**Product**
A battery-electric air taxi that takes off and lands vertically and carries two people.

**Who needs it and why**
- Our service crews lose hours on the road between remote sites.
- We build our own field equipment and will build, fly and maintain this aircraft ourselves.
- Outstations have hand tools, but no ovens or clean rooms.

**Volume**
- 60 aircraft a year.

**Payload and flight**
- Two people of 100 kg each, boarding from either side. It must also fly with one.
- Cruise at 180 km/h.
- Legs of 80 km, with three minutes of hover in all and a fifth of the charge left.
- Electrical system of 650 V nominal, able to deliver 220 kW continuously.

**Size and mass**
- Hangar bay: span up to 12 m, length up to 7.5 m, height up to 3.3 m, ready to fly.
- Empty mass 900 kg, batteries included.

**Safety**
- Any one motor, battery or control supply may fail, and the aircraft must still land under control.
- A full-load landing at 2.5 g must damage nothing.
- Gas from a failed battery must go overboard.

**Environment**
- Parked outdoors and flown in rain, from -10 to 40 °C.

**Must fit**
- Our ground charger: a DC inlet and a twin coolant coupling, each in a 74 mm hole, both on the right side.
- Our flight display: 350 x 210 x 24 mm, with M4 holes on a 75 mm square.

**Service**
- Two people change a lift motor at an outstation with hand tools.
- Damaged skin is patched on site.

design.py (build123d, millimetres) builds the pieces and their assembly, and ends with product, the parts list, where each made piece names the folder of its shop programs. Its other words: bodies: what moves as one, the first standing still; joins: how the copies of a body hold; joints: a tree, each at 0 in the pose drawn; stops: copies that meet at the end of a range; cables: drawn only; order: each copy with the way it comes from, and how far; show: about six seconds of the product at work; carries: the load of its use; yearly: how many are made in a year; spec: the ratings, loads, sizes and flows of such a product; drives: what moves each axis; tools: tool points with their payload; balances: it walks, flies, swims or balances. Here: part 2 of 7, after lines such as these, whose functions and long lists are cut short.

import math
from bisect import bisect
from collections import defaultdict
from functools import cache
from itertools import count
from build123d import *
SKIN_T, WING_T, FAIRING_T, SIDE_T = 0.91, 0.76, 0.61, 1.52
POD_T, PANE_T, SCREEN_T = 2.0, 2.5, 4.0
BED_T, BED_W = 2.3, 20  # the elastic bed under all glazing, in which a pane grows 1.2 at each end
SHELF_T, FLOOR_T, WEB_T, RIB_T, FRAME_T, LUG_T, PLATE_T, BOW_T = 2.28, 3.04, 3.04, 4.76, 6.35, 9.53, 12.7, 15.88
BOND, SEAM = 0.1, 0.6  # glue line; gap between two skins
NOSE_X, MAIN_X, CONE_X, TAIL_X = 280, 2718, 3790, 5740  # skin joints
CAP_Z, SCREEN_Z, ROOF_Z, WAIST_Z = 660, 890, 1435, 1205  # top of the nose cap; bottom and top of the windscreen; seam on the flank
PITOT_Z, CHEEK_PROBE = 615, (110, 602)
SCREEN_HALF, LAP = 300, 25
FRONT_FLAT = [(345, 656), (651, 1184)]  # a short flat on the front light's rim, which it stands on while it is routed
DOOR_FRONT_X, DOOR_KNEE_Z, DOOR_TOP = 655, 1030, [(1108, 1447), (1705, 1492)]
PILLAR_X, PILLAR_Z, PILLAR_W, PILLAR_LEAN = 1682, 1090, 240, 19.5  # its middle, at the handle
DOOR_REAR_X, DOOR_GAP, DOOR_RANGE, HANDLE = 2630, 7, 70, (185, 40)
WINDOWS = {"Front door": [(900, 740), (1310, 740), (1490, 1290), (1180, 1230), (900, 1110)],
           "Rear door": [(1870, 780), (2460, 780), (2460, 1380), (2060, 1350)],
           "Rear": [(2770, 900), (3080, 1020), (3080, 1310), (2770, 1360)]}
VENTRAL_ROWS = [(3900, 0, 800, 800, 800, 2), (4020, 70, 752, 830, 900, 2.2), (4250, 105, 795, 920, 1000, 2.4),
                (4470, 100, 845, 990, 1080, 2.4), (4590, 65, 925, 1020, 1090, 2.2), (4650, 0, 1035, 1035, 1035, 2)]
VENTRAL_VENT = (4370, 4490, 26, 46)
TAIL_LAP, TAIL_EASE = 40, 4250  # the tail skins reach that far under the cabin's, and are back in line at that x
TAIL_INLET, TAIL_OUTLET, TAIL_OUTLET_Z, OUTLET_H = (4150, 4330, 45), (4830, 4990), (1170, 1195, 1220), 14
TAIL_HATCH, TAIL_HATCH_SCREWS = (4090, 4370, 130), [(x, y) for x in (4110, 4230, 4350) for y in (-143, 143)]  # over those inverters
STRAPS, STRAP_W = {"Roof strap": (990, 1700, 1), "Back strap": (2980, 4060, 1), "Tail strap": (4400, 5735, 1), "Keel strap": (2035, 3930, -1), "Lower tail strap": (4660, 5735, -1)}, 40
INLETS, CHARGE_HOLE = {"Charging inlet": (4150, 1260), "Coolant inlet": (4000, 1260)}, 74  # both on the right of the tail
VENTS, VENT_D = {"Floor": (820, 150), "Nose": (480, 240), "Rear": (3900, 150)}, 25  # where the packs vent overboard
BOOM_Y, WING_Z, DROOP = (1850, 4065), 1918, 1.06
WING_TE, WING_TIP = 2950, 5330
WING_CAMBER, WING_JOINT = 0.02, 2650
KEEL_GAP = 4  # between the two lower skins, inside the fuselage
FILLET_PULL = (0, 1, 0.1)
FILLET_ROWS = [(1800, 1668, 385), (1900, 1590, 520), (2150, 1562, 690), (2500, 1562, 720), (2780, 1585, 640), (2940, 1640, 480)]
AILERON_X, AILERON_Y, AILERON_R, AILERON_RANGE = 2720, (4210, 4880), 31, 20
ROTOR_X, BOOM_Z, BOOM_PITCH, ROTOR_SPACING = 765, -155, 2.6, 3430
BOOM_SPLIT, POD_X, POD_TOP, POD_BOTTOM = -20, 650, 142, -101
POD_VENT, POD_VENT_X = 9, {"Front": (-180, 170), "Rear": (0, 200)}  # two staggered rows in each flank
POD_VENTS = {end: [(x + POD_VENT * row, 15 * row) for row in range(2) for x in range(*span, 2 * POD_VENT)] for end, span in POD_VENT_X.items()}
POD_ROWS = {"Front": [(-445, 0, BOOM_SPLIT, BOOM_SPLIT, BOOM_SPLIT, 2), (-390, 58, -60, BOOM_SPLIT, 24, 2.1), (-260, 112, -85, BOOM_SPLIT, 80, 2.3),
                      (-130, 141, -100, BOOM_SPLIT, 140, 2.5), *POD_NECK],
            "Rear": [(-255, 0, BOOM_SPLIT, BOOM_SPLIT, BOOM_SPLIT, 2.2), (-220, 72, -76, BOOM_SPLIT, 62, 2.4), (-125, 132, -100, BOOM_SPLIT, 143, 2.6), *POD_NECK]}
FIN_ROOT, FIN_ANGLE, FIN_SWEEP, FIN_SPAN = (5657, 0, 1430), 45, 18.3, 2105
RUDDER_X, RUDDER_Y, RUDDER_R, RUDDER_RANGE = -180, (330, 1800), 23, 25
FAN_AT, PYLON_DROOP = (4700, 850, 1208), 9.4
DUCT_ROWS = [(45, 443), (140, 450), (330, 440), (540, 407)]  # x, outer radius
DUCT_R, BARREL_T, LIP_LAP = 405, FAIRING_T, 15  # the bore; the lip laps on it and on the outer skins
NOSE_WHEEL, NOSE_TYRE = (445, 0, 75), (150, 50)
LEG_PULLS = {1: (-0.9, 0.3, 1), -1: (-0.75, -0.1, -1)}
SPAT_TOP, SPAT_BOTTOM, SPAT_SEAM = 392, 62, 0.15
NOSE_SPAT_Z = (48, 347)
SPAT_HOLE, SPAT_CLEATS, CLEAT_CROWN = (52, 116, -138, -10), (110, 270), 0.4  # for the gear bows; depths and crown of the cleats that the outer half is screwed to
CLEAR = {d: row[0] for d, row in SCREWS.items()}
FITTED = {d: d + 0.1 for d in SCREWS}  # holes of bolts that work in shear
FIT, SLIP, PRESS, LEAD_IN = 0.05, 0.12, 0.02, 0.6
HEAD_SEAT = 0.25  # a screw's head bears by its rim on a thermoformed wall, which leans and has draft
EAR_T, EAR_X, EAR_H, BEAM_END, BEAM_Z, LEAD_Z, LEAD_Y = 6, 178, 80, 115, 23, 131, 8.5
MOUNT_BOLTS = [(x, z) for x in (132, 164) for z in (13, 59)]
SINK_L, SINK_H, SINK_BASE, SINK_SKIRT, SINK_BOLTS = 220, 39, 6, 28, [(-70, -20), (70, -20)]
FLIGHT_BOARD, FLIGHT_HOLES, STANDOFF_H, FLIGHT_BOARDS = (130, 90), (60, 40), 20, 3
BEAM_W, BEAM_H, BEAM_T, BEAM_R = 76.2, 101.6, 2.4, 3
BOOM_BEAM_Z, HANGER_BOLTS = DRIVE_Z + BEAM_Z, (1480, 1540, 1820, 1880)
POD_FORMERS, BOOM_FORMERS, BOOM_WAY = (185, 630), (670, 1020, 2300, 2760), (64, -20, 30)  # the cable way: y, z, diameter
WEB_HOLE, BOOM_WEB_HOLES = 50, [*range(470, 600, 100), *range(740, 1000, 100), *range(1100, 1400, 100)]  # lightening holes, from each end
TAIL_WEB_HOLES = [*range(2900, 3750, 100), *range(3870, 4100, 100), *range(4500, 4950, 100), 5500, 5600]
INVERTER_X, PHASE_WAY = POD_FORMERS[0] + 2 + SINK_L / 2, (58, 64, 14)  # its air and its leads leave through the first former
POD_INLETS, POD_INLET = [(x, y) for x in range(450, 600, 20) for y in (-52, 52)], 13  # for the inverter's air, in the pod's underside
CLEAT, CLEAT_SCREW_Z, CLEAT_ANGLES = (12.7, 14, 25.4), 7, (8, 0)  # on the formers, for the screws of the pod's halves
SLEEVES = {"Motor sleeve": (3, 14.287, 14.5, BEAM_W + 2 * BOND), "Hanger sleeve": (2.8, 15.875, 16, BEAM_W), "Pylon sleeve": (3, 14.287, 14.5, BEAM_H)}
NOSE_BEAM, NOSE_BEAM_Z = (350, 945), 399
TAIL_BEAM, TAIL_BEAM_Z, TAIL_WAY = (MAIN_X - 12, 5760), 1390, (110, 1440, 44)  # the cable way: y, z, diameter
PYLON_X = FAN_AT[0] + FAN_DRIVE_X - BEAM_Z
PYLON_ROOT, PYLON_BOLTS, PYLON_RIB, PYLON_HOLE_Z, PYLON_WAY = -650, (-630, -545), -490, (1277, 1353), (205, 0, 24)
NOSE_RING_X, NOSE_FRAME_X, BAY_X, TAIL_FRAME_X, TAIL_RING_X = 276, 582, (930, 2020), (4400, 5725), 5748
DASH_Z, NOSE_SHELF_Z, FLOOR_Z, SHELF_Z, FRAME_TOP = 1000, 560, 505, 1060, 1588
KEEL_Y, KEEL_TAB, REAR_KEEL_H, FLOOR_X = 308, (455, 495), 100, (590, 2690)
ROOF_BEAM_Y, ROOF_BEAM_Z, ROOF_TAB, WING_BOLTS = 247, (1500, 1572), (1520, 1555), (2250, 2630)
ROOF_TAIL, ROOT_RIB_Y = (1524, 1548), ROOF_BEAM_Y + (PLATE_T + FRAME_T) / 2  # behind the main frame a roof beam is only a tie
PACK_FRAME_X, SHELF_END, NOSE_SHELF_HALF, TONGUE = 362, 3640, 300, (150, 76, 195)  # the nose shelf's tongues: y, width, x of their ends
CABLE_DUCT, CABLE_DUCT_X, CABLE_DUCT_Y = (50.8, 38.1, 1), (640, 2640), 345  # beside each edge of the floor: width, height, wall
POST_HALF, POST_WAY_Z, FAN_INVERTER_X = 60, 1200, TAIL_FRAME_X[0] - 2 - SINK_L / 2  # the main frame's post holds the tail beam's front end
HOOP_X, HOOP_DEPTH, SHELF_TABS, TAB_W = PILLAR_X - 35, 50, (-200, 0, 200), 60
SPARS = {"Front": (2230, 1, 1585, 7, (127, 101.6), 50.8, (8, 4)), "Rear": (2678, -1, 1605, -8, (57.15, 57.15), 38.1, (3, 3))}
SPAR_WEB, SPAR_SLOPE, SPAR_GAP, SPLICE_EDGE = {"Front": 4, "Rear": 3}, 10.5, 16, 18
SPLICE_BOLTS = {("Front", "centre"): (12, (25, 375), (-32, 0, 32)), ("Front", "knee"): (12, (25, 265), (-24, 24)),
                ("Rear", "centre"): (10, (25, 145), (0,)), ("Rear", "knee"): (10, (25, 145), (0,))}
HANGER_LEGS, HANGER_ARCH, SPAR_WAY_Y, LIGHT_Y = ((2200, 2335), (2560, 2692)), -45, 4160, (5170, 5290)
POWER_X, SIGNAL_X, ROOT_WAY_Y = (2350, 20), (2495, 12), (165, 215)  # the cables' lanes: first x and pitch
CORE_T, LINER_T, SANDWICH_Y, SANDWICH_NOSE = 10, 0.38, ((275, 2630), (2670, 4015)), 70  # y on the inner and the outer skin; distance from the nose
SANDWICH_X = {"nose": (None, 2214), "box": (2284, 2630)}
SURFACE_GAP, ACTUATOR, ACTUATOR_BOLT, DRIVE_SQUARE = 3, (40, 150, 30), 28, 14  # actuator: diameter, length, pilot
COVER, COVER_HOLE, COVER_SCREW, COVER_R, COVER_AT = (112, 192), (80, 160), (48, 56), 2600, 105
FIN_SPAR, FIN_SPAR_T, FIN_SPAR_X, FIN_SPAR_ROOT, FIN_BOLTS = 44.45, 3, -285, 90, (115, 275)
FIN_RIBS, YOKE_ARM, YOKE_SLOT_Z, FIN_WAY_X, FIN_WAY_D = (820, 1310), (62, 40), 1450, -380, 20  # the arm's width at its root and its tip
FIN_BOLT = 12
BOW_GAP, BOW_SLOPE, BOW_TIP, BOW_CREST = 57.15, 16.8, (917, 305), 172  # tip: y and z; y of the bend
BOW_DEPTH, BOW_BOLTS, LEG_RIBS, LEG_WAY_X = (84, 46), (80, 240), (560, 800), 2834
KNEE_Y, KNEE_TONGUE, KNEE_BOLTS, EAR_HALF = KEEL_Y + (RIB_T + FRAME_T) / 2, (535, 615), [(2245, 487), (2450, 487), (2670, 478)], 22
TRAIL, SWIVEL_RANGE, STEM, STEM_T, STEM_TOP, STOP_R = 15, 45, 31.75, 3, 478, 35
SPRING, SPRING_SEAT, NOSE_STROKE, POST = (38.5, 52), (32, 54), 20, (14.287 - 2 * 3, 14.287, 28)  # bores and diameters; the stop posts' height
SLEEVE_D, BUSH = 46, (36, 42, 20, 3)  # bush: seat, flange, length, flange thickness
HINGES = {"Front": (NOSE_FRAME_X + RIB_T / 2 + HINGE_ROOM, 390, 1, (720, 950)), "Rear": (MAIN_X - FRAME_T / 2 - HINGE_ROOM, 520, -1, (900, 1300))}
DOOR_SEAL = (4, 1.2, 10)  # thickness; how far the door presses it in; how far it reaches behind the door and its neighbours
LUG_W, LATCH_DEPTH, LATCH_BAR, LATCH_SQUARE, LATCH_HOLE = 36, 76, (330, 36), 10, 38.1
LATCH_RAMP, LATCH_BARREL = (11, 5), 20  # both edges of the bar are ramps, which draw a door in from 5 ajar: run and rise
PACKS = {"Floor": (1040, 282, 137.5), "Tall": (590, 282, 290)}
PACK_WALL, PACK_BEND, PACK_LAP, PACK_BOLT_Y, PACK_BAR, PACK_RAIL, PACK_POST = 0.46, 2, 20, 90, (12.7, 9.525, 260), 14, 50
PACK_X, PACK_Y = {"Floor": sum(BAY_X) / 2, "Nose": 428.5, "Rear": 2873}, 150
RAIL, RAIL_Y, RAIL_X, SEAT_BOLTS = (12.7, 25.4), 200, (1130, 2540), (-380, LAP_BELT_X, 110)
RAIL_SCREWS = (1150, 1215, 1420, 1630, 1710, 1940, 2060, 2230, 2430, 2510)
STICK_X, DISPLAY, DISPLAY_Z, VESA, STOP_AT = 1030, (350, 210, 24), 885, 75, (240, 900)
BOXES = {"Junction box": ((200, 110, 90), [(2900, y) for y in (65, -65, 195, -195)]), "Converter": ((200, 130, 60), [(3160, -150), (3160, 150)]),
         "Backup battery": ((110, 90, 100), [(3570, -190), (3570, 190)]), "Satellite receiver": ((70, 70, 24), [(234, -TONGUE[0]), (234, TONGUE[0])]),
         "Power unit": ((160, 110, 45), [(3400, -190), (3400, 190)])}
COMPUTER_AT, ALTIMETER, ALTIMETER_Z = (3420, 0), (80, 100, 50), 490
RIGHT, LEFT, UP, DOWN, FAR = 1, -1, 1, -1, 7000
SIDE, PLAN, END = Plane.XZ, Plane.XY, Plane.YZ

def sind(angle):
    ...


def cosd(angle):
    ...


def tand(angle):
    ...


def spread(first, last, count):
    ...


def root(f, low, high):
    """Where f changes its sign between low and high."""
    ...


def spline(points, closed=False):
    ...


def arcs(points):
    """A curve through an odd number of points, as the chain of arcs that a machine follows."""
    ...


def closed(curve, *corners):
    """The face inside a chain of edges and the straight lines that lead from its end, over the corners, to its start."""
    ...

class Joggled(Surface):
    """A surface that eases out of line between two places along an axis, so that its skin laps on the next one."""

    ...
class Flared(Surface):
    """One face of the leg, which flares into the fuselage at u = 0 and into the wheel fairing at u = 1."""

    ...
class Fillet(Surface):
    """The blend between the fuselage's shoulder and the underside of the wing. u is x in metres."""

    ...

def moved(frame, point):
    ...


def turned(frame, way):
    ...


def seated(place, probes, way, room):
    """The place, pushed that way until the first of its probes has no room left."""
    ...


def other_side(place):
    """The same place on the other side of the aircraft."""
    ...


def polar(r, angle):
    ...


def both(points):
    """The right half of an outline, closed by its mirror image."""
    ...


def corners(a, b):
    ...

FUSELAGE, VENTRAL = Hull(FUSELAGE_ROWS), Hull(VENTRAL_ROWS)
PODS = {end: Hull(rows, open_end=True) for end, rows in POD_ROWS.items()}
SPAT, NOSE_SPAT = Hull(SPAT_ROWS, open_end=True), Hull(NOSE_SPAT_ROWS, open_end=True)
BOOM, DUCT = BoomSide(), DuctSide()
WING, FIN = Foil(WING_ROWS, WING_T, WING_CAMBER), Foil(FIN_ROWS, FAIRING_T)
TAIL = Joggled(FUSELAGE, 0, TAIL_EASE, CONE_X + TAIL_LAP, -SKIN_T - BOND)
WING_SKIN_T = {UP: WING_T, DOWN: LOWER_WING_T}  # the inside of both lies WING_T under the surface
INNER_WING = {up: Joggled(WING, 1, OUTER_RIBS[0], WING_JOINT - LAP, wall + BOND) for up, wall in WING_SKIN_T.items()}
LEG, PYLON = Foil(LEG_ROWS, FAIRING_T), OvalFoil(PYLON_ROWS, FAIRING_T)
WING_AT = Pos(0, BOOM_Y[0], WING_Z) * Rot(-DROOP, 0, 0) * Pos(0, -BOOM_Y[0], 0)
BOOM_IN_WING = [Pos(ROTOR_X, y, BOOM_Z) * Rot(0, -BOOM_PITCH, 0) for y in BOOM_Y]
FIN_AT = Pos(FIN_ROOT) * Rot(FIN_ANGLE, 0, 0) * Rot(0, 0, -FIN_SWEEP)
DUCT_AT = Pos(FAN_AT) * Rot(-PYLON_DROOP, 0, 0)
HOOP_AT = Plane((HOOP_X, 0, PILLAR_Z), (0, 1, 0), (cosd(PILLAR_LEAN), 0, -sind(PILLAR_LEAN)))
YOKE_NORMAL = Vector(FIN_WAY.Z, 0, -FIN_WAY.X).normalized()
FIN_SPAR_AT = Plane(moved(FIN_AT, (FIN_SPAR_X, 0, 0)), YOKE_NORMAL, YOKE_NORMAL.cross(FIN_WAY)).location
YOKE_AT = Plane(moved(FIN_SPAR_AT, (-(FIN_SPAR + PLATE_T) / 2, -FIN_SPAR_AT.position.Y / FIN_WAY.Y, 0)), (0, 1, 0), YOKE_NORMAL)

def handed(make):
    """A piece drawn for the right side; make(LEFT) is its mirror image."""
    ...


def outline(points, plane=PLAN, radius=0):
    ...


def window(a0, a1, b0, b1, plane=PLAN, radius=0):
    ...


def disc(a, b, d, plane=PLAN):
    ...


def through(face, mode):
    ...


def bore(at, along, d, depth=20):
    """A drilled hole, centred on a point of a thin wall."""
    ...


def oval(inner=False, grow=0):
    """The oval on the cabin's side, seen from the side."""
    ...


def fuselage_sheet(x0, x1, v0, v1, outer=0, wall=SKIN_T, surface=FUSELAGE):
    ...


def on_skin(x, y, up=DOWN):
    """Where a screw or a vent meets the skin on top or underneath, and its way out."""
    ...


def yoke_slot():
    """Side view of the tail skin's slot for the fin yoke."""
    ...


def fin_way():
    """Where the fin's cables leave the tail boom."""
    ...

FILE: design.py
@handed
def make_tail_skin():
    half, (x0, x1, y) = BEAM_H / 2 + RIB_T + 2, TAIL_HATCH
    with BuildPart() as part:
        add(fuselage_sheet(CONE_X - TAIL_LAP, TAIL_X, -6, 186, surface=TAIL))
        through(window(CONE_X - TAIL_LAP, TAIL_X - SEAM / 2, 0, FAR, SIDE) - yoke_slot() - window(PYLON_X - half, PYLON_X + half, *PYLON_HOLE_Z, SIDE, 2), Mode.INTERSECT)
        through(window(0, FAR, SEAM / 2, FAR), Mode.INTERSECT)
        through(Sketch([SIDE * slot(*TAIL_OUTLET, z, OUTLET_H) for z in TAIL_OUTLET_Z]), Mode.SUBTRACT)
        bore(fin_way(), FUSELAGE.facing(fin_way()), FIN_WAY_D)
        extrude(window(*TAIL_INLET[:2], -TAIL_INLET[2], TAIL_INLET[2], PLAN.offset(WAIST_Z), 20), amount=-FAR, mode=Mode.SUBTRACT)
        through(outline([*((x, on_skin(x, y, UP)[0].Z) for x in (x0, x1)), (x1, FAR), (x0, FAR)], SIDE, 5), Mode.SUBTRACT)
        for x, y in TAIL_HATCH_SCREWS[1::2]:
            bore(*on_skin(x, y, UP), CLEAR[5])
    return part.part


@cache
def make_right_tail_skin():
    with BuildPart() as part:
        add(make_tail_skin(RIGHT))
        drilled(CHARGE_HOLE, INLETS.values(), SIDE)
        bore(*on_skin(*VENTS["Rear"]), VENT_D)
    return part.part


@cache
def make_tail_hatch():
    x0, x1, y = TAIL_HATCH
    with BuildPart() as part:
        add(fuselage_sheet(x0 - LAP, x1 + LAP, -36, 36, BOND + FAIRING_T, FAIRING_T, TAIL))
        through(window(x0 - LAP, x1 + LAP, -y - LAP, y + LAP, radius=30), Mode.INTERSECT)
        for x, y in TAIL_HATCH_SCREWS:
            bore(*on_skin(x, y, UP), CLEAR[5])
    return part.part


@cache
def make_strap(name):
    """It steps down from the cabin's skins to the tail's."""
    x0, x1, up = STRAPS[name]
    surface, rows = Joggled(TAIL, 0, CONE_X + 140, CONE_X + WEB_T, SKIN_T + BOND), []
    for u in map(FUSELAGE.u, spread(x0, x1, 48)):
        top = math.pi * (up == DOWN)
        half = root(lambda v: abs(FUSELAGE.point(u, top + v)[1]) - STRAP_W / 2, 0, 1)
        rows.append([(u, top + v) for v in spread(-half, half, 4)])
    with BuildPart() as part:
        add(surface.sheet(rows, BOND + FAIRING_T, BOND, (0, 0, up)))
    return part.part


@cache
def make_spine():
    """The roof between the wings; it laps on the skins ahead of and behind them."""
    gap = lambda p: FUSELAGE.outside(moved(WING_AT, p + Vector(0, 0, 3)))
    edge = [moved(WING_AT, WING.point(WING.meets(gap, v, 0, 2), v)) for v in spread(0.04, 1, 16)]
    ends = [(edge[0].X - 2 * LAP, edge[0].Y), (WING_TE + LAP, edge[-1].Y)]
    with BuildPart() as part:
        add(fuselage_sheet(ends[0][0], ends[1][0], -48, 48, BOND + SKIN_T))
        sides = [spline([(p.X, side * p.Y, 0) for p in edge]) for side in (RIGHT, LEFT)]
        laps = [Wire.make_polygon([sides[0] @ k, (x, y, 0), (x, -y, 0), sides[1] @ k], close=False) for k, (x, y) in enumerate(ends)]
        through(Face(Wire([*sides, *laps[0].edges(), *laps[1].edges()])), Mode.INTERSECT)
    return part.part


@handed
def make_root_fillet():
    rows = [[(u, v) for v in spread(0, 1, 12)] for u in spread(FILLET_ROWS[0][0] / 1000, FILLET_ROWS[-1][0] / 1000, 24)]
    with BuildPart() as part:
        add(Fillet(FILLET_ROWS).sheet(rows, 0, -FAIRING_T, FILLET_PULL, Vector(FILLET_PULL).cross(Vector(1, 0, 0))))
    return part.part


@cache
def make_ventral_fairing():
    """The vented blister under the tail boom."""
    gap = lambda u, v: TAIL.outside(VENTRAL.at(u, v, -FAIRING_T)) - BOND
    rim = lambda u: VENTRAL.at(u, root(lambda v: gap(u, v), 0.5, math.pi), -FAIRING_T)
    ends = [root(lambda u: gap(u, math.pi) - 0.1, *span) for span in ((0.05, 1.5), (1.5, 3.1))]
    before, behind = (FUSELAGE.level(x, 0, DOWN, BOND) for x in (VENTRAL_ROWS[0][0], VENTRAL_ROWS[-1][0] + 20))
    line = [(p.X, p.Z, 0) for p in (before, *(Vector(rim(u)) for u in spread(*ends, 40)), behind)]
    with BuildPart() as part:
        add(VENTRAL.sheet(VENTRAL.patch(before.X + 40, behind.X - 26, 42, 318), 0, -FAIRING_T))
        below = Wire.make_polygon([line[0], (before.X, 0, 0), (behind.X, 0, 0), line[-1]], close=False)
        through(SIDE * Face(Wire([Edge.make_spline([Vector(p) for p in line]), *below.edges()])), Mode.INTERSECT)
        for side in (RIGHT, LEFT):
            through(window(*VENTRAL_VENT[:2], *sorted(side * y for y in VENTRAL_VENT[2:]), radius=8), Mode.SUBTRACT)
    return part.part


def hollow(hull, x0, x1, wall, box, seam=math.pi):
    """The part of a hull's wall that lies in a box (x0, x1, y0, y1, z0, z1)."""
    add(hull.solid(x0, x1, 0, 0.05, seam))
    add(Solid.make_box(box[1] - box[0], box[3] - box[2], box[5] - box[4], Plane(box[::2])), mode=Mode.INTERSECT)
    add(hull.solid(x0, x1, -wall, 0.05, seam), mode=Mode.SUBTRACT)


def cheek_at():
    spot = FUSELAGE.side(*CHEEK_PROBE)
    return Plane(spot, FUSELAGE.facing(spot).cross(Vector(0, 0, 1)), FUSELAGE.facing(spot)).location


@cache
def make_nose_cap():
    with BuildPart() as part:
        hollow(FUSELAGE, 0, NOSE_X + 200, POD_T, (-10, NOSE_X, -FAR, FAR, 0, CAP_Z - SEAM))
        bore((0, 0, PITOT_Z), (1, 0, 0), 12)
        for place in (cheek_at(), other_side(cheek_at())):
            bore(place.position, turned(place, (0, 0, 1)), 12)
    return part.part


@cache
def make_nose_hatch():
    with BuildPart() as part:
        hollow(FUSELAGE, 0, NOSE_X + 200, POD_T, (-10, NOSE_X, -FAR, FAR, CAP_Z, SCREEN_Z + LAP))
    return part.part


@cache
def make_tail_cap():
    with BuildPart() as part:
        hollow(FUSELAGE, TAIL_X - 60, FAR, POD_T, (TAIL_X + SEAM / 2, FAR, -FAR, FAR, 0, FAR))
    return part.part


def screen_outline(inset=0):
    return window(inset - SCREEN_HALF, SCREEN_HALF - inset, SCREEN_Z + inset, ROOF_Z + LAP - inset, END)


@cache
def make_windscreen():
    with BuildPart() as part:
        add(fuselage_sheet(110, 1150, -72, 72, BED_T + BOND + SCREEN_T, SCREEN_T))
        through(screen_outline(), Mode.INTERSECT)
    return part.part


@cache
def make_screen_bed():
    with BuildPart() as part:
        add(fuselage_sheet(110, 1150, -72, 72, BED_T + BOND / 2, BED_T))
        through(screen_outline() - screen_outline(BED_W), Mode.INTERSECT)
    return part.part


# ---- The oval: five frames lap on the skin's rim, and the panes are bonded on them, each on its bed

BAYS = ["Front", "Front door", "Pillar", "Rear door", "Rear"]
FRAME_OUT = BOND + SIDE_T
PANE_OUT = FRAME_OUT + BED_T + BOND + PANE_T


def pillar_x(z):
    return PILLAR_X + (z - PILLAR_Z) * tand(PILLAR_LEAN)


def bay(name, inset=DOOR_GAP / 2):
    """One bay between two seams, seen from the side."""
    (x0, z0), top = DOOR_TOP[0], 1600
    seams = [[(0, 0), (0, top)], [(DOOR_FRONT_X, 0), (DOOR_FRONT_X, DOOR_KNEE_Z), (DOOR_FRONT_X + (x0 - DOOR_FRONT_X) * (top - DOOR_KNEE_Z) / (z0 - DOOR_KNEE_Z), top)],
             *[[(pillar_x(z) + way * PILLAR_W / 2, z) for z in (0, top)] for way in (-1, 1)], [(DOOR_REAR_X, 0), (DOOR_REAR_X, top)], [(FAR, 0), (FAR, top)]]
    front, rear = seams[BAYS.index(name):][:2]
    return outline([(x + inset, z) for x, z in front] + [(x - inset, z) for x, z in rear[::-1]], SIDE)


def door_head():
    """The part of the front door that rises above the oval."""
    (x0, z0), (x1, z1) = DOOR_TOP
    return outline([(x0 - 450, 1100), (x1 + 100, 1100), (x1 + 100, z1 + 100 * (z1 - z0) / (x1 - x0)), (x0 - 450, z0 - 450 * (z1 - z0) / (x1 - x0))], SIDE) & bay("Front door")


@cache
def frame_outline(name):
    face = oval() & bay(name)
    return (face + door_head() if name == "Front door" else face).face()


@cache
def pane_outline(name):
    if name == "Door head":
        return (door_head() - oval()).face()
    return (oval(inner=True) & (outline([(FRONT_FLAT[0][0], 0), *FRONT_FLAT, (FRONT_FLAT[1][0], 0)], SIDE) if name == "Front" else bay(name))).face()


def side_sheet(face, outer, wall):
    box = face.bounding_box()
    return fuselage_sheet(box.min.X, box.max.X, 24, 150, outer, wall)


def handle_at():
    """The latch's place on the pillar; its z points out of the cabin."""
    spot = FUSELAGE.side(PILLAR_X, PILLAR_Z, FRAME_OUT)
    out = FUSELAGE.facing(spot)
    return Plane(spot, x_dir=Vector(1, 0, 0) - out * out.X, z_dir=out)


@handed
def make_side_frame(name):
    with BuildPart() as part:
        add(side_sheet(frame_outline(name), FRAME_OUT, SIDE_T))
        through(frame_outline(name), Mode.INTERSECT)
        if name in WINDOWS:
            through(outline(WINDOWS[name], SIDE, 50), Mode.SUBTRACT)
        if name == "Pillar":
            bore(handle_at().origin, handle_at().z_dir, LATCH_BARREL + 2 * BOND)
    return part.part


@handed
def make_pane(name):
    with BuildPart() as part:
        add(side_sheet(pane_outline(name), PANE_OUT, PANE_T))
        through(pane_outline(name), Mode.INTERSECT)
        if name == "Pillar":
            through(disc(PILLAR_X, PILLAR_Z, LATCH_HOLE, SIDE), Mode.SUBTRACT)
    return part.part


@handed
def make_pane_bed(name):
    """A band under the pane's edge; under the narrow door head it is whole."""
    band = pane_outline(name)
    if name == "Front":
        band -= oval(True, -BED_W) & outline([(FRONT_FLAT[0][0], 0), *((x, z - 2 * BED_W) for x, z in FRONT_FLAT), (FRONT_FLAT[1][0], 0)], SIDE) & bay(name, BED_W)
    elif name != "Door head":
        band -= oval(True, -BED_W) & bay(name, DOOR_GAP / 2 + BED_W)
    with BuildPart() as part:
        add(side_sheet(band, FRAME_OUT + BED_T + BOND / 2, BED_T))
        through(band, Mode.INTERSECT)
    return part.part


@handed
def make_door_seal(name):
    """It is bonded on the skin's rim and behind the fixed frames, and closes the gaps round the door."""
    thick, squeeze, reach = DOOR_SEAL
    band = (oval(grow=-LAP - BOND) & bay(name, -DOOR_GAP / 2 - reach)) - (oval(grow=-LAP - reach) & bay(name, DOOR_GAP / 2 + reach))
    with BuildPart() as part:
        add(side_sheet(band, BOND + squeeze, thick))
        through(band, Mode.INTERSECT)
    return part.part


# ================================================================ Wing, fin and fairing skins

def wing_skin_grid(up, outer):
    if outer:  # the lower skin stands back from the nose, to keep the seam open as far as the tip
        back = lambda u: (up == DOWN) * 10 * SEAM / WING.row(u)[5] / (WING_TE - WING.row(u)[1]) ** 1.5
        return [[(u, v - (1 + v) * back(u)) for u, v in row] for row in WING.patch(up, WING.u(WING_JOINT - LAP / 2), WING.last, 36)]
    centre = lambda v: WING.meets(lambda p: moved(WING_AT, p).Y - (SEAM if up == UP else KEEL_GAP / 2), v, 0, 1)
    return WING.patch(up, centre, WING.u(WING_JOINT + LAP / 2), 30)


def wing_slots(outer):
    """Ways through the lower skin for the hangers' legs, the root lugs and the cables."""
    boom, lanes = BOOM_Y[outer], [(first + 2 * outer * pitch, pitch) for first, pitch in (POWER_X, SIGNAL_X)]
    spans = [(x0 - 3, x1 + 3, boom + side * (BEAM_W + RIB_T) / 2, 8) for x0, x1 in HANGER_LEGS for side in (RIGHT, LEFT)]
    spans += [(x - 1.5 * pitch, x + 2.5 * pitch, boom + side * BOOM_WAY[0], 22) for (x, pitch), side in zip(lanes, (LEFT, RIGHT))]
    if not outer:
        spans += [(x - 50, x + 50, moved(WING_AT.inverse(), (x, ROOT_RIB_Y, FRAME_TOP)).Y, 16) for x in WING_BOLTS]
        spans += [(POWER_X[0] - 15, HANGER_LEGS[1][0] + 15, sum(ROOT_WAY_Y) / 2, ROOT_WAY_Y[1] - ROOT_WAY_Y[0])]
    return [window(x0, x1, y - wide / 2, y + wide / 2, radius=3) for x0, x1, y, wide in spans]


COVERED = {"Aileron": (WING, WING_T, AILERON_X, AILERON_Y), "Ruddervator": (FIN, FAIRING_T, RUDDER_X, RUDDER_Y)}


def on_cover(x, y, out=0):
    """A point that far outside the cover's underside."""
    angle = math.degrees(x / COVER_R)
    return Vector((COVER_R + out) * sind(angle), y, (COVER_R + out) * cosd(angle) - COVER_R)


@cache
def cover_at(name, end):
    foil, _, x, span = COVERED[name]
    u, v = foil.locate(x, span[end] + (COVER_AT if end else -COVER_AT), UP)
    out = Vector(foil.normal(u, v))
    place = Plane(foil.point(u, v), Vector(0, 1, 0).cross(out), out).location
    return seated(place, [on_cover(a * COVER[0] / 2, b * COVER[1] / 2) for a in (-1, 0, 1) for b in (-1, 0, 1)], -out, lambda p: foil.outside(p) - FIT)


def cover_screws(name):
    """Where the screws of a control surface's covers meet the covers' undersides, and their ways out."""
    return [(moved(cover_at(name, end), on_cover(x, y)), turned(cover_at(name, end), on_cover(x, y, 1) - on_cover(x, y))) for end in (0, 1) for x, y in corners(*COVER_SCREW)]


def cut_cover_holes(name):
    for end in (0, 1):
        x, y, _ = cover_at(name, end).position
        through(window(x - COVER_HOLE[0] / 2, x + COVER_HOLE[0] / 2, y - COVER_HOLE[1] / 2, y + COVER_HOLE[1] / 2, radius=15), Mode.SUBTRACT)
    for spot, out in cover_screws(name):
        bore(spot, out, CLEAR[5], 8)


@cache
def make_actuator_cover():
    under, over = ([tuple(on_cover(k * COVER[0] / 2, 0, out))[::2] for k in (-1, 0, 1)] for out in (0, FAIRING_T))
    with BuildPart() as part:
        extrude(SIDE * closed([*arcs(under), Edge.make_line(under[-1], over[-1]), *arcs(over[::-1])]), amount=COVER[1] / 2, both=True)
        for x, y in corners(*COVER_SCREW):
            bore(on_cover(x, y), on_cover(x, y, 1) - on_cover(x, y), CLEAR[5])
    return part.part


LIGHT_WAY = Vector(WING.point(WING.u(LIGHT_Y[0] + 15), 0.21))


@handed
def make_wing_skin(up, outer):
    with BuildPart() as part:
        add((WING if outer else INNER_WING[up]).sheet(wing_skin_grid(up, outer), WING_SKIN_T[up] - WING_T, -WING_T, (0, 0, up)))
        if outer:
            through(window(AILERON_X - 18, FAR, AILERON_Y[0] - SURFACE_GAP, AILERON_Y[1] + SURFACE_GAP), Mode.SUBTRACT)
        if up == DOWN:
            for slot in wing_slots(outer):
                through(slot, Mode.SUBTRACT)
        elif outer:
            through(disc(LIGHT_WAY.X, LIGHT_WAY.Y, 6), Mode.SUBTRACT)
            cut_cover_holes("Aileron")
    return part.part


def sandwich_span(strip, y):
    """x of a strip's front and rear edge. The front one follows the nose, and is straight on the outer skin."""
    (x0, x1), (y0, y1) = SANDWICH_X[strip], SANDWICH_Y[True]
    nose = lambda at: WING.row(WING.u(at))[1] + SANDWICH_NOSE
    return x0 or (nose(y) if y < y0 else nose(y0) + (nose(y1) - nose(y0)) * (y - y0) / (y1 - y0)), x1


@handed
def make_sandwich(strip, outer, liner):
    """The core or the liner of one strip."""
    rows, under = [], -WING_T - BOND / 2 - liner * (CORE_T + BOND / 2)
    for y in spread(*SANDWICH_Y[outer], 8 if outer else 30):
        front, rear = (WING.locate(x, y, UP)[1] for x in sandwich_span(strip, y))
        rows.append([(WING.u(y), v) for v in spread(front, rear, 8)])
    with BuildPart() as part:
        add((WING if outer else INNER_WING[UP]).sheet(rows, under, under - (LINER_T if liner else CORE_T), (0, 0, UP) if liner else None))
    return part.part


def fin_height(point):
    """How far a point of the fin's frame lies out along the fin."""
    return point[1] * cosd(FIN_SWEEP) - point[0] * sind(FIN_SWEEP)


@handed
def make_fin_skin(up):
    at_root = lambda v: FIN.meets(lambda p: FUSELAGE.outside(moved(FIN_AT, p)) - 1.5, v, FIN.meets(lambda p: fin_height(tuple(p)) - 15, v))
    at_tip = lambda v: FIN.meets(lambda p: fin_height(tuple(p)) - FIN_SPAN, v)
    with BuildPart() as part:
        add(FIN.sheet(FIN.patch(up, at_root, at_tip, 6), 0, -FAIRING_T, (0, 0, up)))
        through(window(RUDDER_X - 15, FAR, RUDDER_Y[0] - SURFACE_GAP, RUDDER_Y[1] + SURFACE_GAP), Mode.SUBTRACT)
        if up == UP:
            cut_cover_holes("Ruddervator")
    return part.part


@handed
def make_leg_skin(up):
    with BuildPart() as part:
        add(Flared(up).sheet([[(u, v) for v in LEG.chordwise(up)] for u in spread(0, 1, 24)], 0, -FAIRING_T, LEG_PULLS[up]))
    return part.part


@handed
def make_pylon_skin(up):
    at_root = lambda v: PYLON.meets(lambda p: FUSELAGE.outside(moved(DUCT_AT, p)) - 1.5, v)
    at_duct = lambda v: PYLON.meets(lambda p: DUCT.outside(p) - 1.5, v, 0.6)
    turns = [up * t for t in spread(0.002, 0.998, 28)]
    with BuildPart() as part:
        ends = [(v, at_root(v), at_duct(v)) for v in turns]
        add(PYLON.sheet([[(a + (b - a) * t, v) for v, a, b in ends] for t in spread(0, 1, 4)], 0, -FAIRING_T, (0, 0, up)))
    return part.part


@cache
def spat_cleats():
    """The cleats' places across the wheel fairing's seam, in front and behind."""
    places, room = [], lambda p: -SPAT.outside(p) - POD_T - FIT
    for u, v in ((SPAT.u(depth), v) for depth in SPAT_CLEATS for v in (0, math.pi)):
        out = Vector(SPAT.normal(u, v))
        place = Plane(SPAT.point(u, v), out.cross(Vector(0, 1, 0)), (0, 1, 0)).location
        places.append(seated(place, [(j * CLEAT[0] / 2, -CLEAT_CROWN * k * k, k * CLEAT[2] / 2) for j in (-1, 0, 1) for k in (-1, 0, 1)], out, room))
    return places


def spat_screws(outboard):
    """Where the screws of a wheel fairing's half meet its outside, and their ways out."""
    for place in spat_cleats():
        start, out = moved(place, (0, 0, CLEAT_SCREW_Z if outboard else -CLEAT_SCREW_Z)), turned(place, (0, 1, 0))
        yield start + out * root(lambda t: SPAT.outside(start + out * t) - HEAD_SEAT, 0, 10), out


@handed
def make_wheel_fairing(outboard):
    with BuildPart() as part:
        hollow(SPAT, 0, 380, POD_T, (-10, SPAT_TOP - SPAT_BOTTOM, *((SPAT_SEAM / 2, FAR) if outboard else (-FAR, -SPAT_SEAM / 2)), -FAR, FAR))
        if not outboard:
            through(window(*SPAT_HOLE, SIDE, 8), Mode.SUBTRACT)
        for spot, out in spat_screws(outboard):
            bore(spot, out, CLEAR[4])
    return part.part


@cache
def make_nose_leg_fairing():
    with BuildPart() as part:
        hollow(NOSE_SPAT, 10, 410, POD_T, (*NOSE_SPAT_Z, -FAR, FAR, -FAR, FAR))
    return part.part


# ---- Booms and ducts

def pod_ends(end):
    return POD_ROWS[end][0][0] + 1, POD_X + 60


def cleat_at(end, k):
    """Where a cleat stands on the right of a pod's first or second former, with its lower corner just clear of the wall."""
    x = POD_FORMERS[k] + (-1 if k else 1) * ((WEB_T + CLEAT[0]) / 2 + BOND)
    return Vector(x, PODS[end].side(x, BOOM_SPLIT - CLEAT[2] / 2, -POD_T).Y, BOOM_SPLIT)


def pod_screws(end, up):
    """Where the screws of a pod's half meet its outside, and their ways out."""
    for k, angle in enumerate(CLEAT_ANGLES):
        start, out = cleat_at(end, k) + Vector(0, 0, up * CLEAT_SCREW_Z), Vector(sind(angle), cosd(angle), 0)
        spot = start + out * root(lambda t: PODS[end].outside(start + out * t) - HEAD_SEAT, 0, 10)
        yield from ((Vector(spot.X, side * spot.Y, spot.Z), Vector(out.X, side * out.Y, 0)) for side in (RIGHT, LEFT))


@cache
def make_pod(end, up):
    with BuildPart() as part:
        hollow(PODS[end], *pod_ends(end), POD_T, (-FAR, POD_X, -FAR, FAR, *((BOOM_SPLIT + SEAM / 2, POD_TOP) if up == UP else (POD_BOTTOM, BOOM_SPLIT - SEAM / 2))), math.pi * (up == UP))
        if up == UP:
            through(Sketch([disc(x, z, POD_VENT, SIDE) for x, z in POD_VENTS[end]]), Mode.SUBTRACT)
        else:
            drilled(POD_INLET, POD_INLETS)
        for spot, out in pod_screws(end, up):
            bore(spot, out, CLEAR[4])
    return part.part


BOOM_ENDS = (POD_X + SEAM, ROTOR_SPACING - POD_X - SEAM)


@cache
def make_boom_keel():
    with BuildPart() as part:
        add(BOOM.sheet(BOOM.patch(*BOOM_ENDS, 90.2, 269.8), 0, -FAIRING_T))
    return part.part


def saddle_screws():
    """The outer rear saddle comes off for the aileron's actuator under it: x, y and z of its screws on the right."""
    x = [former + way * ((WEB_T + CLEAT[0]) / 2 + BOND) for former, way in zip(BOOM_FORMERS[2:], (1, -1))]
    return [(along, PODS["Front"].side(POD_X, BOOM_SPLIT).Y, BOOM_SPLIT + CLEAT_SCREW_Z) for along in x]


@cache
def make_boom_saddle(boom, up):
    """The boom's upper skin: ahead of and under the wing (DOWN), or over and behind it (UP)."""
    line = [moved(BOOM_IN_WING[boom].inverse(), WING.at(WING.u(BOOM_Y[boom]), up * v, 4)) for v in spread(0.001, 1, 14)]
    curve = spline([(p.X, p.Z, 0) for p in line])
    nose, tail = line[0], line[-1]
    split, far = tail.X + 6, (-10 if up == DOWN else FAR)
    rest = [(tail.X, tail.Z), (split + up * SEAM, tail.Z), (split + up * SEAM, -50), (far, -50), (far, 300), (nose.X, 300), (nose.X, nose.Z)]
    with BuildPart() as part:
        add(BOOM.sheet(BOOM.patch(*BOOM_ENDS, -89.8, 89.8), 0, -FAIRING_T))
        through(SIDE * Face(Wire([curve, *Wire.make_polygon([(x, z, 0) for x, z in rest], close=False).edges()])), Mode.INTERSECT)
        if boom and up == UP:
            drilled(CLEAR[4], [(x, z) for x, _, z in saddle_screws()], SIDE)
    return part.part


def duct_opening():
    return window(PYLON_X - FAN_AT[0] - BEAM_H / 2 - 2, PYLON_X - FAN_AT[0] + BEAM_H / 2 + 2, -BEAM_W / 2 - 2, BEAM_W / 2 + 2, SIDE, 5)


@cache
def make_duct_skin(inboard):
    rows = [[(x, math.radians(v)) for v in spread(0.05, 179.95, 24)] for x in spread(DUCT_ROWS[0][0] + SEAM, DUCT_ROWS[-1][0], 8)]
    with BuildPart() as part:
        add(DUCT.sheet(rows, 0, -FAIRING_T, (0, 1, 0)))
        if inboard:
            through(duct_opening(), Mode.SUBTRACT)
    return part.part


def lip_line(out):
    """The lip's section that far outside its punch, from its lap in the bore to its lap on the outer skins: (x, r)."""
    x, end = DUCT_ROWS[0][0], DUCT_ROWS[0][0] + LIP_LAP
    inner, outer, reach = DUCT_R - BOND, DUCT.radius(x) + 2 * BOND, x - FAIRING_T
    turns = [(x - reach * cosd(a), (outer + inner) / 2 + (outer - inner) / 2 * sind(a), (inner - outer) / 2 * cosd(a), reach * sind(a)) for a in spread(-90, 80, 18)]
    points = [(px + out * nx / math.hypot(nx, nr), r + out * nr / math.hypot(nx, nr), 0) for px, r, nx, nr in turns]
    skirt = [(along, DUCT.radius(along) + BOND + out, 0) for along in (x, (x + end) / 2, end)]
    return [Edge.make_line((end, inner - out, 0), points[0]), *arcs(points), Edge.make_line(points[-1], skirt[0]), *arcs(skirt)]


@cache
def make_duct_lip():
    """It is of the duct's own metal, and grows with it."""
    under, over = lip_line(0), lip_line(FAIRING_T)
    with BuildPart() as part:
        revolve(Face(Wire([*under, *over, *(Edge.make_line(under[k] @ -k, over[k] @ -k) for k in (0, -1))])), Axis.X)
    return part.part


# ================================================================ Plates. Each lies in the xy plane, with z = 0 in its middle

INSIDE = -SKIN_T - BOND


def cut(*faces):
    for face in faces:
        add(face, mode=Mode.SUBTRACT)


def holes(d, points):
    cut(*(disc(a, b, d) for a, b in points))


def mortise(a, b, width, height):
    """The hole for a bonded tab, bar or beam of that size."""
    return window(a - width / 2 - BOND, a + width / 2 + BOND, b - height / 2 - BOND, b + height / 2 + BOND)


def beam_hole(b, stretch=0):
    return window(-BEAM_W / 2 - BOND, BEAM_W / 2 + BOND, b - (BEAM_H + stretch) / 2 - BOND, b + (BEAM_H + stretch) / 2 + BOND, radius=BEAM_R)


def air_way(face, up):
    """Where a heat sink's channels end on a frame, on that face of the beam."""
    return window(-BEAM_W / 2 - BOND, BEAM_W / 2 + BOND, *sorted((face - up * 2 * BEAM_R, face + up * (SINK_H - SINK_BASE))))


def slot(a0, a1, b, height):
    return window(a0, a1, b - height / 2, b + height / 2, radius=height / 2 - 1)


def rim(hull, plane, thick, out, centre, reach=1300):
    """The largest outline that a plate has in a hull, that far out from the hull's surface."""
    def spot(angle):
        way = plane.x_dir * cosd(angle) + plane.y_dir * sind(angle)
        starts = [tuple(plane.from_local_coords((*centre, z))) for z in (-thick / 2, thick / 2)]
        r = min(root(lambda r, w=tuple(way): hull.outside([p + r * q for p, q in zip(start, w)]) - out, 1, reach) for start in starts)
        return centre[0] + r * cosd(angle), centre[1] + r * sind(angle)
    points = [spot(angle) for angle in spread(-90, 270, 120)[:-1]]
    return Face(Wire(arcs(points + points[:1])))


def section(x, thick, out=INSIDE, hull=FUSELAGE):
    return rim(hull, END.offset(x), thick, out, (0, hull.row(hull.u(x))[2]))


def opening(x, heights, margin, radius=25):
    """A window that leaves that much of a frame inside the skin."""
    return outline(both([(round(FUSELAGE.side(x, z, -margin).Y), z) for z in heights]), radius=radius)

def rib_rim(foil, wall, plane, thick, tail=0.93):
    """The largest outline that a plate has in a foil, from its nose to that v."""
    origin, axes = tuple(plane.origin), [tuple(axis) for axis in (plane.x_dir, plane.y_dir, plane.z_dir)]
    local = lambda p, start=origin: [sum((c - o) * a for c, o, a in zip(p, start, axis)) for axis in axes]

    def spot(v):
        stations = [root(lambda u: local(foil.at(u, v, -wall - BOND))[2] - z, 0, foil.last) for z in (-thick / 2, thick / 2)]
        n = local(foil.normal(stations[0], v), (0, 0, 0))
        return min((local(foil.at(u, v, -wall - BOND))[:2] for u in stations), key=lambda p: p[0] * n[0] + p[1] * n[1])
    return closed(arcs([spot(tail * t * (1 + abs(t)) / 2) for t in spread(-1, 1, 62)]))


def flat_on(plane, point):
    spot = plane.to_local_coords(Vector(point))
    return spot.X, spot.Y


def flat_off(plane, point):
    return plane.to_local_coords(Vector(point)).Z


def plate(sketch, thick):
    with BuildPart() as part:
        extrude(sketch.sketch, amount=thick / 2, both=True)
    return part.part


# ---- Fuselage frames

def keel_mortises(span):
    return [mortise(side * KEEL_Y, sum(span) / 2, RIB_T, span[1] - span[0]) for side in (RIGHT, LEFT)]


def shelf_mortises(z, tabs=SHELF_TABS, wide=TAB_W):
    """Taller than the tabs, which lie on their lower walls."""
    return [mortise(y, z + RIB_T / 2, wide, RIB_T) for y in tabs]


def roof_mortises(span):
    return [mortise(side * ROOF_BEAM_Y, sum(span) / 2, PLATE_T, span[1] - span[0]) for side in (RIGHT, LEFT)]


def lug_heights(z):
    return [z + way * ((LUG_T + RIB_T) / 2 + 0.2) for way in (DOWN, UP)]


def lug_mortises(door):
    _, y, _, heights = HINGES[door]
    return [mortise(side * y, height, LUG_W, RIB_T) for side in (RIGHT, LEFT) for z in heights for height in lug_heights(z)]


REAR_KEEL_TAB = (SHELF_Z - 50, SHELF_Z - 15)
NOSE_TABS, NOSE_WAY = (-260, 260), (200, 455, 100)  # the way for cables and hoses under the nose shelf: y, z, diameter
CABLE_DUCT_Z = FLOOR_Z + CABLE_DUCT[1] / 2


@cache
def make_nose_ring():
    with BuildSketch() as sketch:
        add(section(NOSE_RING_X, WEB_T, -POD_T - BOND) & window(-FAR, FAR, 0, SCREEN_Z))
        cut(opening(NOSE_RING_X, (NOSE_SHELF_Z + 35, 720, SCREEN_Z - 35), 40), *shelf_mortises(NOSE_SHELF_Z, (-TONGUE[0], TONGUE[0]), TONGUE[1]))
        holes(CLEAR[6], [(side * (ALTIMETER[1] / 2 - 12), ALTIMETER_Z) for side in (RIGHT, LEFT)])
        holes(60, [(side * 160, ALTIMETER_Z) for side in (RIGHT, LEFT)])
    return plate(sketch, WEB_T)


@cache
def make_nose_frame():
    with BuildSketch() as sketch:
        add(section(NOSE_FRAME_X, RIB_T) & window(-FAR, FAR, 0, DASH_Z))
        cut(window(-112, 112, 0, NOSE_BEAM_Z - BEAM_H / 2 + BEAM_R), beam_hole(NOSE_BEAM_Z))
        cut(*keel_mortises(KEEL_TAB), *shelf_mortises(NOSE_SHELF_Z, NOSE_TABS), *lug_mortises("Front"))
        cut(window(-335, 335, 590, 765, radius=40), window(-335, -80, 800, 960, radius=30), window(75, 175, 800, 960, radius=30), window(-25, 25, DISPLAY_Z - 15, DISPLAY_Z + 15, radius=8))
        holes(NOSE_WAY[2], [(side * NOSE_WAY[0], NOSE_WAY[1]) for side in (RIGHT, LEFT)])
        holes(44, [(side * (CABLE_DUCT_Y + 5), CABLE_DUCT_Z + 6) for side in (RIGHT, LEFT)])
        holes(CLEAR[4], [(y, DISPLAY_Z + z) for y, z in corners(VESA / 2, VESA / 2)])  # VESA 75
        holes(22.3, [STOP_AT])  # IEC 60947-5-1
    return plate(sketch, RIB_T)


@cache
def make_pack_frame():
    """It stands on the nose beam and carries the nose pack's shelf."""
    with BuildSketch() as sketch:
        add(section(PACK_FRAME_X, WEB_T) & window(-FAR, FAR, 0, NOSE_SHELF_Z))
        cut(window(-112, 112, 0, NOSE_BEAM_Z - BEAM_H / 2 + BEAM_R), beam_hole(NOSE_BEAM_Z))
        holes(NOSE_WAY[2], [(side * 160, ALTIMETER_Z - 15) for side in (RIGHT, LEFT)])
    return plate(sketch, WEB_T)


def half_lap_z(x):
    """The keel is notched only a little, as its lower edge is in tension."""
    return round(FUSELAGE.level(x, KEEL_Y, DOWN, INSIDE).Z) + 28


@cache
def make_bay_frame(x):
    with BuildSketch() as sketch:
        add(section(x, RIB_T) & window(-400, 400, 0, FLOOR_Z))
        cut(*keel_mortises((half_lap_z(x), FLOOR_Z + 10)))
        holes(100, [(side * PACK_Y, 425) for side in (RIGHT, LEFT)])
        cut(beam_hole(NOSE_BEAM_Z) if x == BAY_X[0] else disc(0, 400, 120))
    return plate(sketch, RIB_T)


@cache
def make_keel():
    x0, x1 = NOSE_FRAME_X + RIB_T / 2, MAIN_X - FRAME_T / 2
    belly = arcs([(x, FUSELAGE.level(x, KEEL_Y + RIB_T / 2, DOWN, INSIDE).Z) for x in spread(x0, x1, 60)])
    with BuildSketch() as sketch:
        add(closed(belly, (x1, FLOOR_Z), (x0, FLOOR_Z)))
        add(window(x0 - RIB_T, x1 + FRAME_T, *KEEL_TAB))
        cut(*(window(x - RIB_T / 2 - BOND, x + RIB_T / 2 + BOND, 0, half_lap_z(x)) for x in BAY_X))
        cut(slot(660, 870, 435, 70), slot(1000, 1400, 420, 90), slot(1540, 1950, 420, 90), slot(2075, 2215, 430, 60))
        holes(FITTED[8], KNEE_BOLTS)
    return plate(sketch, RIB_T)


def hoop_height(z):
    return (z - PILLAR_Z) / cosd(PILLAR_LEAN)


def hoop_x(z):
    return HOOP_X + (z - PILLAR_Z) * tand(PILLAR_LEAN)


@cache
def make_hoop():
    """The frame behind the door pillars; its feet are bonded on the keels."""
    foot, top = KEEL_Y + RIB_T / 2 + BOND, hoop_height(FRAME_TOP)
    tall = (ROOF_TAB[1] - ROOF_TAB[0]) / cosd(PILLAR_LEAN) + FRAME_T * tand(PILLAR_LEAN)
    with BuildSketch() as sketch:
        add(rim(FUSELAGE, HOOP_AT, FRAME_T, INSIDE, (0, 0)) & window(-FAR, FAR, -FAR, top))
        cut(rim(FUSELAGE, HOOP_AT, FRAME_T, -HOOP_DEPTH, (0, 0)) & window(-FAR, FAR, hoop_height(FLOOR_Z - 10), hoop_height(ROOF_BEAM_Z[0])))
        cut(window(-foot, foot, -FAR, 0))
        cut(*(mortise(side * ROOF_BEAM_Y, hoop_height(sum(ROOF_TAB) / 2), PLATE_T, tall) for side in (RIGHT, LEFT)))
    return plate(sketch, FRAME_T)


def bow_z(y):
    return BOW_TIP[1] + (BOW_TIP[0] - max(abs(y), BOW_CREST)) * tand(BOW_SLOPE)


BOW_HOLES = [(side * y, bow_z(y)) for y in BOW_BOLTS for side in (RIGHT, LEFT)]


@cache
def make_main_frame():
    upper = [(POST_HALF, SHELF_Z + 25), (540, SHELF_Z + 25), (530, 1220), (480, 1270), (470, 1400), (410, 1475), (POST_HALF, 1475)]
    with BuildSketch() as sketch:
        add(section(MAIN_X, FRAME_T) & window(-FAR, FAR, 0, FRAME_TOP))
        cut(outline(both([(220, 600), (280, 665), (430, 690), (490, 860), (490, SHELF_Z - 75)]), radius=25), beam_hole(TAIL_BEAM_Z), disc(0, POST_WAY_Z, 70))
        for side in (RIGHT, LEFT):
            cut(outline([(side * y, z) for y, z in upper], radius=25), mortise(side * KNEE_Y, sum(KNEE_TONGUE) / 2, FRAME_T + 1, KNEE_TONGUE[1] - KNEE_TONGUE[0] + 2))
        cut(*keel_mortises(KEEL_TAB), *keel_mortises(REAR_KEEL_TAB), *shelf_mortises(SHELF_Z), *roof_mortises(ROOF_BEAM_Z), *lug_mortises("Rear"))
        holes(CLEAR[12], BOW_HOLES)
        holes(56, [(side * PACK_Y, 448) for side in (RIGHT, LEFT)])
    return plate(sketch, FRAME_T)


@cache
def make_cone_frame():
    with BuildSketch() as sketch:
        add(section(CONE_X, WEB_T, 2 * INSIDE))
        cut(opening(CONE_X, (770, 870, SHELF_Z - 80), 50), beam_hole(TAIL_BEAM_Z))
        for side in (RIGHT, LEFT):
            cut(outline([(side * y, z) for y, z in ((75, 1030), (270, 1030), (360, 1100), (365, 1300), (320, 1480), (75, 1480))], radius=25))
        cut(*keel_mortises(REAR_KEEL_TAB), *roof_mortises(ROOF_TAIL), slot(-190, 190, 1580, 130))
    return plate(sketch, WEB_T)


@cache
def make_tail_frame(x, out=INSIDE):
    """The first is a closed wall, so that the fan inverters' warm air can't come back to them."""
    thick = SIDE_T if x == TAIL_FRAME_X[0] else WEB_T
    with BuildSketch() as sketch:
        add(section(x, thick, out))
        cut(beam_hole(TAIL_BEAM_Z))
        if x == TAIL_FRAME_X[0]:
            cut(*(air_way(TAIL_BEAM_Z + up * BEAM_H / 2, up) for up in (UP, DOWN)))
            holes(TAIL_WAY[2], [(side * TAIL_WAY[0], TAIL_WAY[1]) for side in (RIGHT, LEFT)])
    return plate(sketch, thick)


def on_pylon(y, z=0):
    spot = moved(DUCT_AT, (0, y, z))
    return spot.Y, spot.Z


@cache
def make_pylon_frame(way):
    """One of the two frames whose ears hold the pylon beams between them."""
    ear = [on_pylon(*p) for p in ((-740, -30), (-660, -30), (PYLON_BOLTS[1] + 18, -15), (PYLON_BOLTS[1] + 18, 15), (-660, 30), (-740, 30))]
    with BuildSketch() as sketch:
        add(section(PYLON_X + way * (BEAM_H + RIB_T) / 2, RIB_T))
        for side in (RIGHT, LEFT):
            add(outline([(side * y, z) for y, z in ear]))
            holes(CLEAR[8], [(side * y, z) for y, z in map(on_pylon, PYLON_BOLTS)])
        cut(beam_hole(TAIL_BEAM_Z), disc(0, 1235, 130))
        holes(60, [(side * 85, 1475) for side in (RIGHT, LEFT)])
    return plate(sketch, RIB_T)


@cache
def make_fin_yoke():
    """A frame with two arms that reach up into the fins."""
    on_arm = lambda y, z=0: flat_on(YOKE_AT, moved(FIN_SPAR_AT, (0, y, z)))
    beam = (TAIL_BEAM_Z - YOKE_AT.origin.Z) / YOKE_NORMAL.X
    (wide, narrow), inner, tip = YOKE_ARM, FIN_BOLTS[0], FIN_BOLTS[1] + 2 * FIN_BOLT
    arm = [on_arm(y, z / 2) for y, z in ((-40, -wide), (inner, -wide), (tip, -narrow), (tip, narrow), (inner, wide), (-40, wide))]
    with BuildSketch() as sketch:
        add(rim(FUSELAGE, YOKE_AT, PLATE_T, INSIDE, (0, -60)))
        add(rim(FUSELAGE, YOKE_AT, PLATE_T, 0, (0, -60)) & outline(both([on_arm(-40), on_arm(FIN_BOLTS[1])])))
        for side in (RIGHT, LEFT):
            add(outline([(side * a, b) for a, b in arm]))
            holes(FITTED[FIN_BOLT], [(side * a, b) for a, b in map(on_arm, FIN_BOLTS)])
            holes(70, [(side * 98, beam - 25)])
        cut(beam_hole(beam, BEAM_H * (1 / YOKE_NORMAL.X - 1) - PLATE_T * YOKE_NORMAL.Z / YOKE_NORMAL.X))
        cut(outline(both([(50, beam - 212), (108, beam - 160), (125, beam - 85)]), radius=20))
    return plate(sketch, PLATE_T)


@cache
def make_roof_beam():
    """The cabin hangs from the wing by two of these. They are solid from the hoop to the main frame, and bear 3.75 g."""
    (z0, z1), (low, high), shoulder, end = ROOF_BEAM_Z, ROOF_TAIL, FRAME_T / 2 / cosd(PILLAR_LEAN), CONE_X + WEB_T / 2
    with BuildSketch() as sketch:
        add(outline([(hoop_x(z0) + shoulder, z0), (MAIN_X + 20, z0), (MAIN_X + 140, low), (end, low), (end, high), (MAIN_X + 140, high), (MAIN_X + 20, z1), (hoop_x(z1) + shoulder, z1)]))
        add(window(hoop_x(ROOF_TAB[0]) - shoulder, WING_BOLTS[0], *ROOF_TAB))
        holes(FITTED[16], [(x, (z0 + z1) / 2) for x in WING_BOLTS])
    return plate(sketch, PLATE_T)


@cache
def make_rear_keel():
    x0, x1 = MAIN_X + FRAME_T / 2, CONE_X - WEB_T / 2
    with BuildSketch() as sketch:
        add(window(x0, x1, SHELF_Z - REAR_KEEL_H, SHELF_Z))
        add(window(x0 - FRAME_T, x1 + WEB_T, *REAR_KEEL_TAB))
        cut(*(slot(x, x + 290, SHELF_Z - REAR_KEEL_H / 2, 50) for x in (2780, 3110, 3440)))
    return plate(sketch, RIB_T)


def pack_feet(kind):
    """The four screws that a pack hangs or stands by."""
    return corners((PACKS[kind][0] - PLATE_T) / 2, PACK_BOLT_Y)


def pack_bolts(place):
    x = PACK_X[place]
    if place == "Floor":
        return [(x + dx, side * PACK_Y + dy) for side in (RIGHT, LEFT) for dx, dy in pack_feet("Floor")]
    return [(x + dx, y) for y, dx in pack_feet("Tall")]


def box_feet(name):
    """The two tapped holes in a box's base."""
    (length, width, _), _ = BOXES[name]
    return [(way * (length / 2 - 12), way * (width / 2 - 12)) for way in (-1, 1)]


def shelf_bolts(nose):
    return [(x + dx, y + dy) for name, (_, places) in BOXES.items() for x, y in places if (x < NOSE_FRAME_X) == nose for dx, dy in box_feet(name)]


FLOOR_BOLTS = [(x, side * RAIL_Y) for x in RAIL_SCREWS for side in (RIGHT, LEFT)] + [(STICK_X, side * 30) for side in (RIGHT, LEFT)]


@cache
def make_floor():
    with BuildSketch() as sketch:
        add(window(*FLOOR_X, -KEEL_Y - RIB_T / 2, KEEL_Y + RIB_T / 2, radius=6))
        holes(CLEAR[6], pack_bolts("Floor") + FLOOR_BOLTS)
    return plate(sketch, FLOOR_T)


@cache
def make_rear_shelf():
    x0 = MAIN_X + FRAME_T / 2
    with BuildSketch() as sketch:
        add(window(x0, SHELF_END, -KEEL_Y - RIB_T / 2, KEEL_Y + RIB_T / 2))
        add([window(x0 - FRAME_T, x0, y - TAB_W / 2, y + TAB_W / 2) for y in SHELF_TABS])
        cut(slot(3040, 3320, 0, 130), window(3520, SHELF_END - 30, -110, 110, radius=30))
        holes(CLEAR[6], pack_bolts("Rear") + shelf_bolts(nose=False))
        holes(CLEAR[3], [(COMPUTER_AT[0] + dx, COMPUTER_AT[1] + dy) for dx, dy in corners(*FLIGHT_HOLES)])
    return plate(sketch, SHELF_T)


@cache
def make_nose_shelf():
    """Its two tongues reach through the nose ring and carry the satellite receivers."""
    (x0, x1), (tongue, wide, tip) = (NOSE_RING_X + WEB_T / 2, NOSE_FRAME_X - RIB_T / 2), TONGUE
    with BuildSketch() as sketch:
        add(window(x0, x1, -NOSE_SHELF_HALF, NOSE_SHELF_HALF))
        add([window(x1, x1 + RIB_T, y - TAB_W / 2, y + TAB_W / 2) for y in NOSE_TABS])
        add([window(tip, x0, y - wide / 2, y + wide / 2) for y in (-tongue, tongue)])
        holes(CLEAR[6], pack_bolts("Nose") + shelf_bolts(nose=True))
        cut(window(PACK_FRAME_X + 30, x1 - 30, -220, 220, radius=40))
    return plate(sketch, SHELF_T)


@cache
def make_cable_duct():
    wide, high, wall = CABLE_DUCT
    with BuildPart() as part:
        with BuildSketch(END.offset(CABLE_DUCT_X[0])):
            RectangleRounded(wide, high, 2 * wall)
            RectangleRounded(wide - 2 * wall, high - 2 * wall, wall, mode=Mode.SUBTRACT)
        extrude(amount=CABLE_DUCT_X[1] - CABLE_DUCT_X[0])
    return part.part


# ---- Beams, along x about their middle

MOUNT_HOLES = [(x, z - BEAM_Z, SLEEVES["Motor sleeve"][2]) for x, z in MOUNT_BOLTS]
SWIVEL_X = NOSE_WHEEL[0] - TRAIL
STOP_BOLTS = [polar(STOP_R, 90 + way * (SWIVEL_RANGE + math.degrees(math.asin((4 + POST[1] / 2) / STOP_R)))) for way in (-1, 1)]


def inverter_holes(x):
    return [(x + dx, BEAM_H / 2 + z, CLEAR[6]) for dx, z in SINK_BOLTS]


POD_HOLES = MOUNT_HOLES + inverter_holes(INVERTER_X) + [(x, 0, WEB_HOLE) for x in BOOM_WEB_HOLES]
# Ends, holes across (x, z, diameter) and upright holes (x, y, diameter)
BEAMS = {"Boom": ((BEAM_END, ROTOR_SPACING - BEAM_END), POD_HOLES + [(ROTOR_SPACING - x, z, d) for x, z, d in POD_HOLES] + [(x, 0, SLEEVES["Hanger sleeve"][2]) for x in HANGER_BOLTS], []),
         "Pylon": ((BEAM_END, -PYLON_ROOT), MOUNT_HOLES, [PYLON_WAY] + [(-y, 0, SLEEVES["Pylon sleeve"][2]) for y in PYLON_BOLTS]),
         "Tail": (TAIL_BEAM, [(x, up * z, d) for x, z, d in inverter_holes(FAN_INVERTER_X) for up in (UP, DOWN)] + [(x, 0, WEB_HOLE) for x in TAIL_WEB_HOLES], []),
         "Nose": (NOSE_BEAM, [], [(SWIVEL_X, 0, SLEEVE_D + 2 * BOND)] + [(SWIVEL_X + x, y, CLEAR[8]) for x, y in STOP_BOLTS])}


@cache
def make_beam(name):
    (x0, x1), cross_holes, upright_holes = BEAMS[name]
    with BuildPart() as part:
        with BuildSketch(END.offset(x0)):
            RectangleRounded(BEAM_W, BEAM_H, BEAM_R)
            RectangleRounded(BEAM_W - 2 * BEAM_T, BEAM_H - 2 * BEAM_T, BEAM_R - BEAM_T, mode=Mode.SUBTRACT)
        extrude(amount=x1 - x0)
        for x, z, d in cross_holes:
            through(disc(x, z, d, SIDE), Mode.SUBTRACT)
        for x, y, d in upright_holes:
            through(disc(x, y, d), Mode.SUBTRACT)
    return part.part


@cache
def make_tube(bore_d, d, length):
    with BuildPart() as part:
        ring(bore_d, d, 0, length, ())
    return part.part


def sleeve_sizes(name):
    wall, d, _, length = SLEEVES[name]
    return d - 2 * wall, d, length


# ---- Wing

def spar_at(spar, outer):
    """A spar's frame: on the back of its web at the knee, with y along it."""
    x, _, y, z, *_ = SPARS[spar]
    return Pos(x, y, z) * Rot(0 if outer else SPAR_SLOPE, 0, 0)


def spar_ends(spar, outer):
    if outer:
        return SPAR_GAP, AILERON_Y[1] + SURFACE_GAP + RIB_T + 5 - SPARS[spar][2]
    return round(root(lambda y: moved(WING_AT * spar_at(spar, False), (0, y, 0)).Y - SPAR_GAP, -FAR, 0)), -SPAR_GAP


def splice_holes(spar, outer, end):
    """The bolt and its holes at the root (0) or the tip (1) of a spar."""
    d, distances, heights = SPLICE_BOLTS[spar, "knee" if outer or end else "centre"]
    return d, [(spar_ends(spar, outer)[end] + (-s if end else s), z) for s in distances for z in heights]
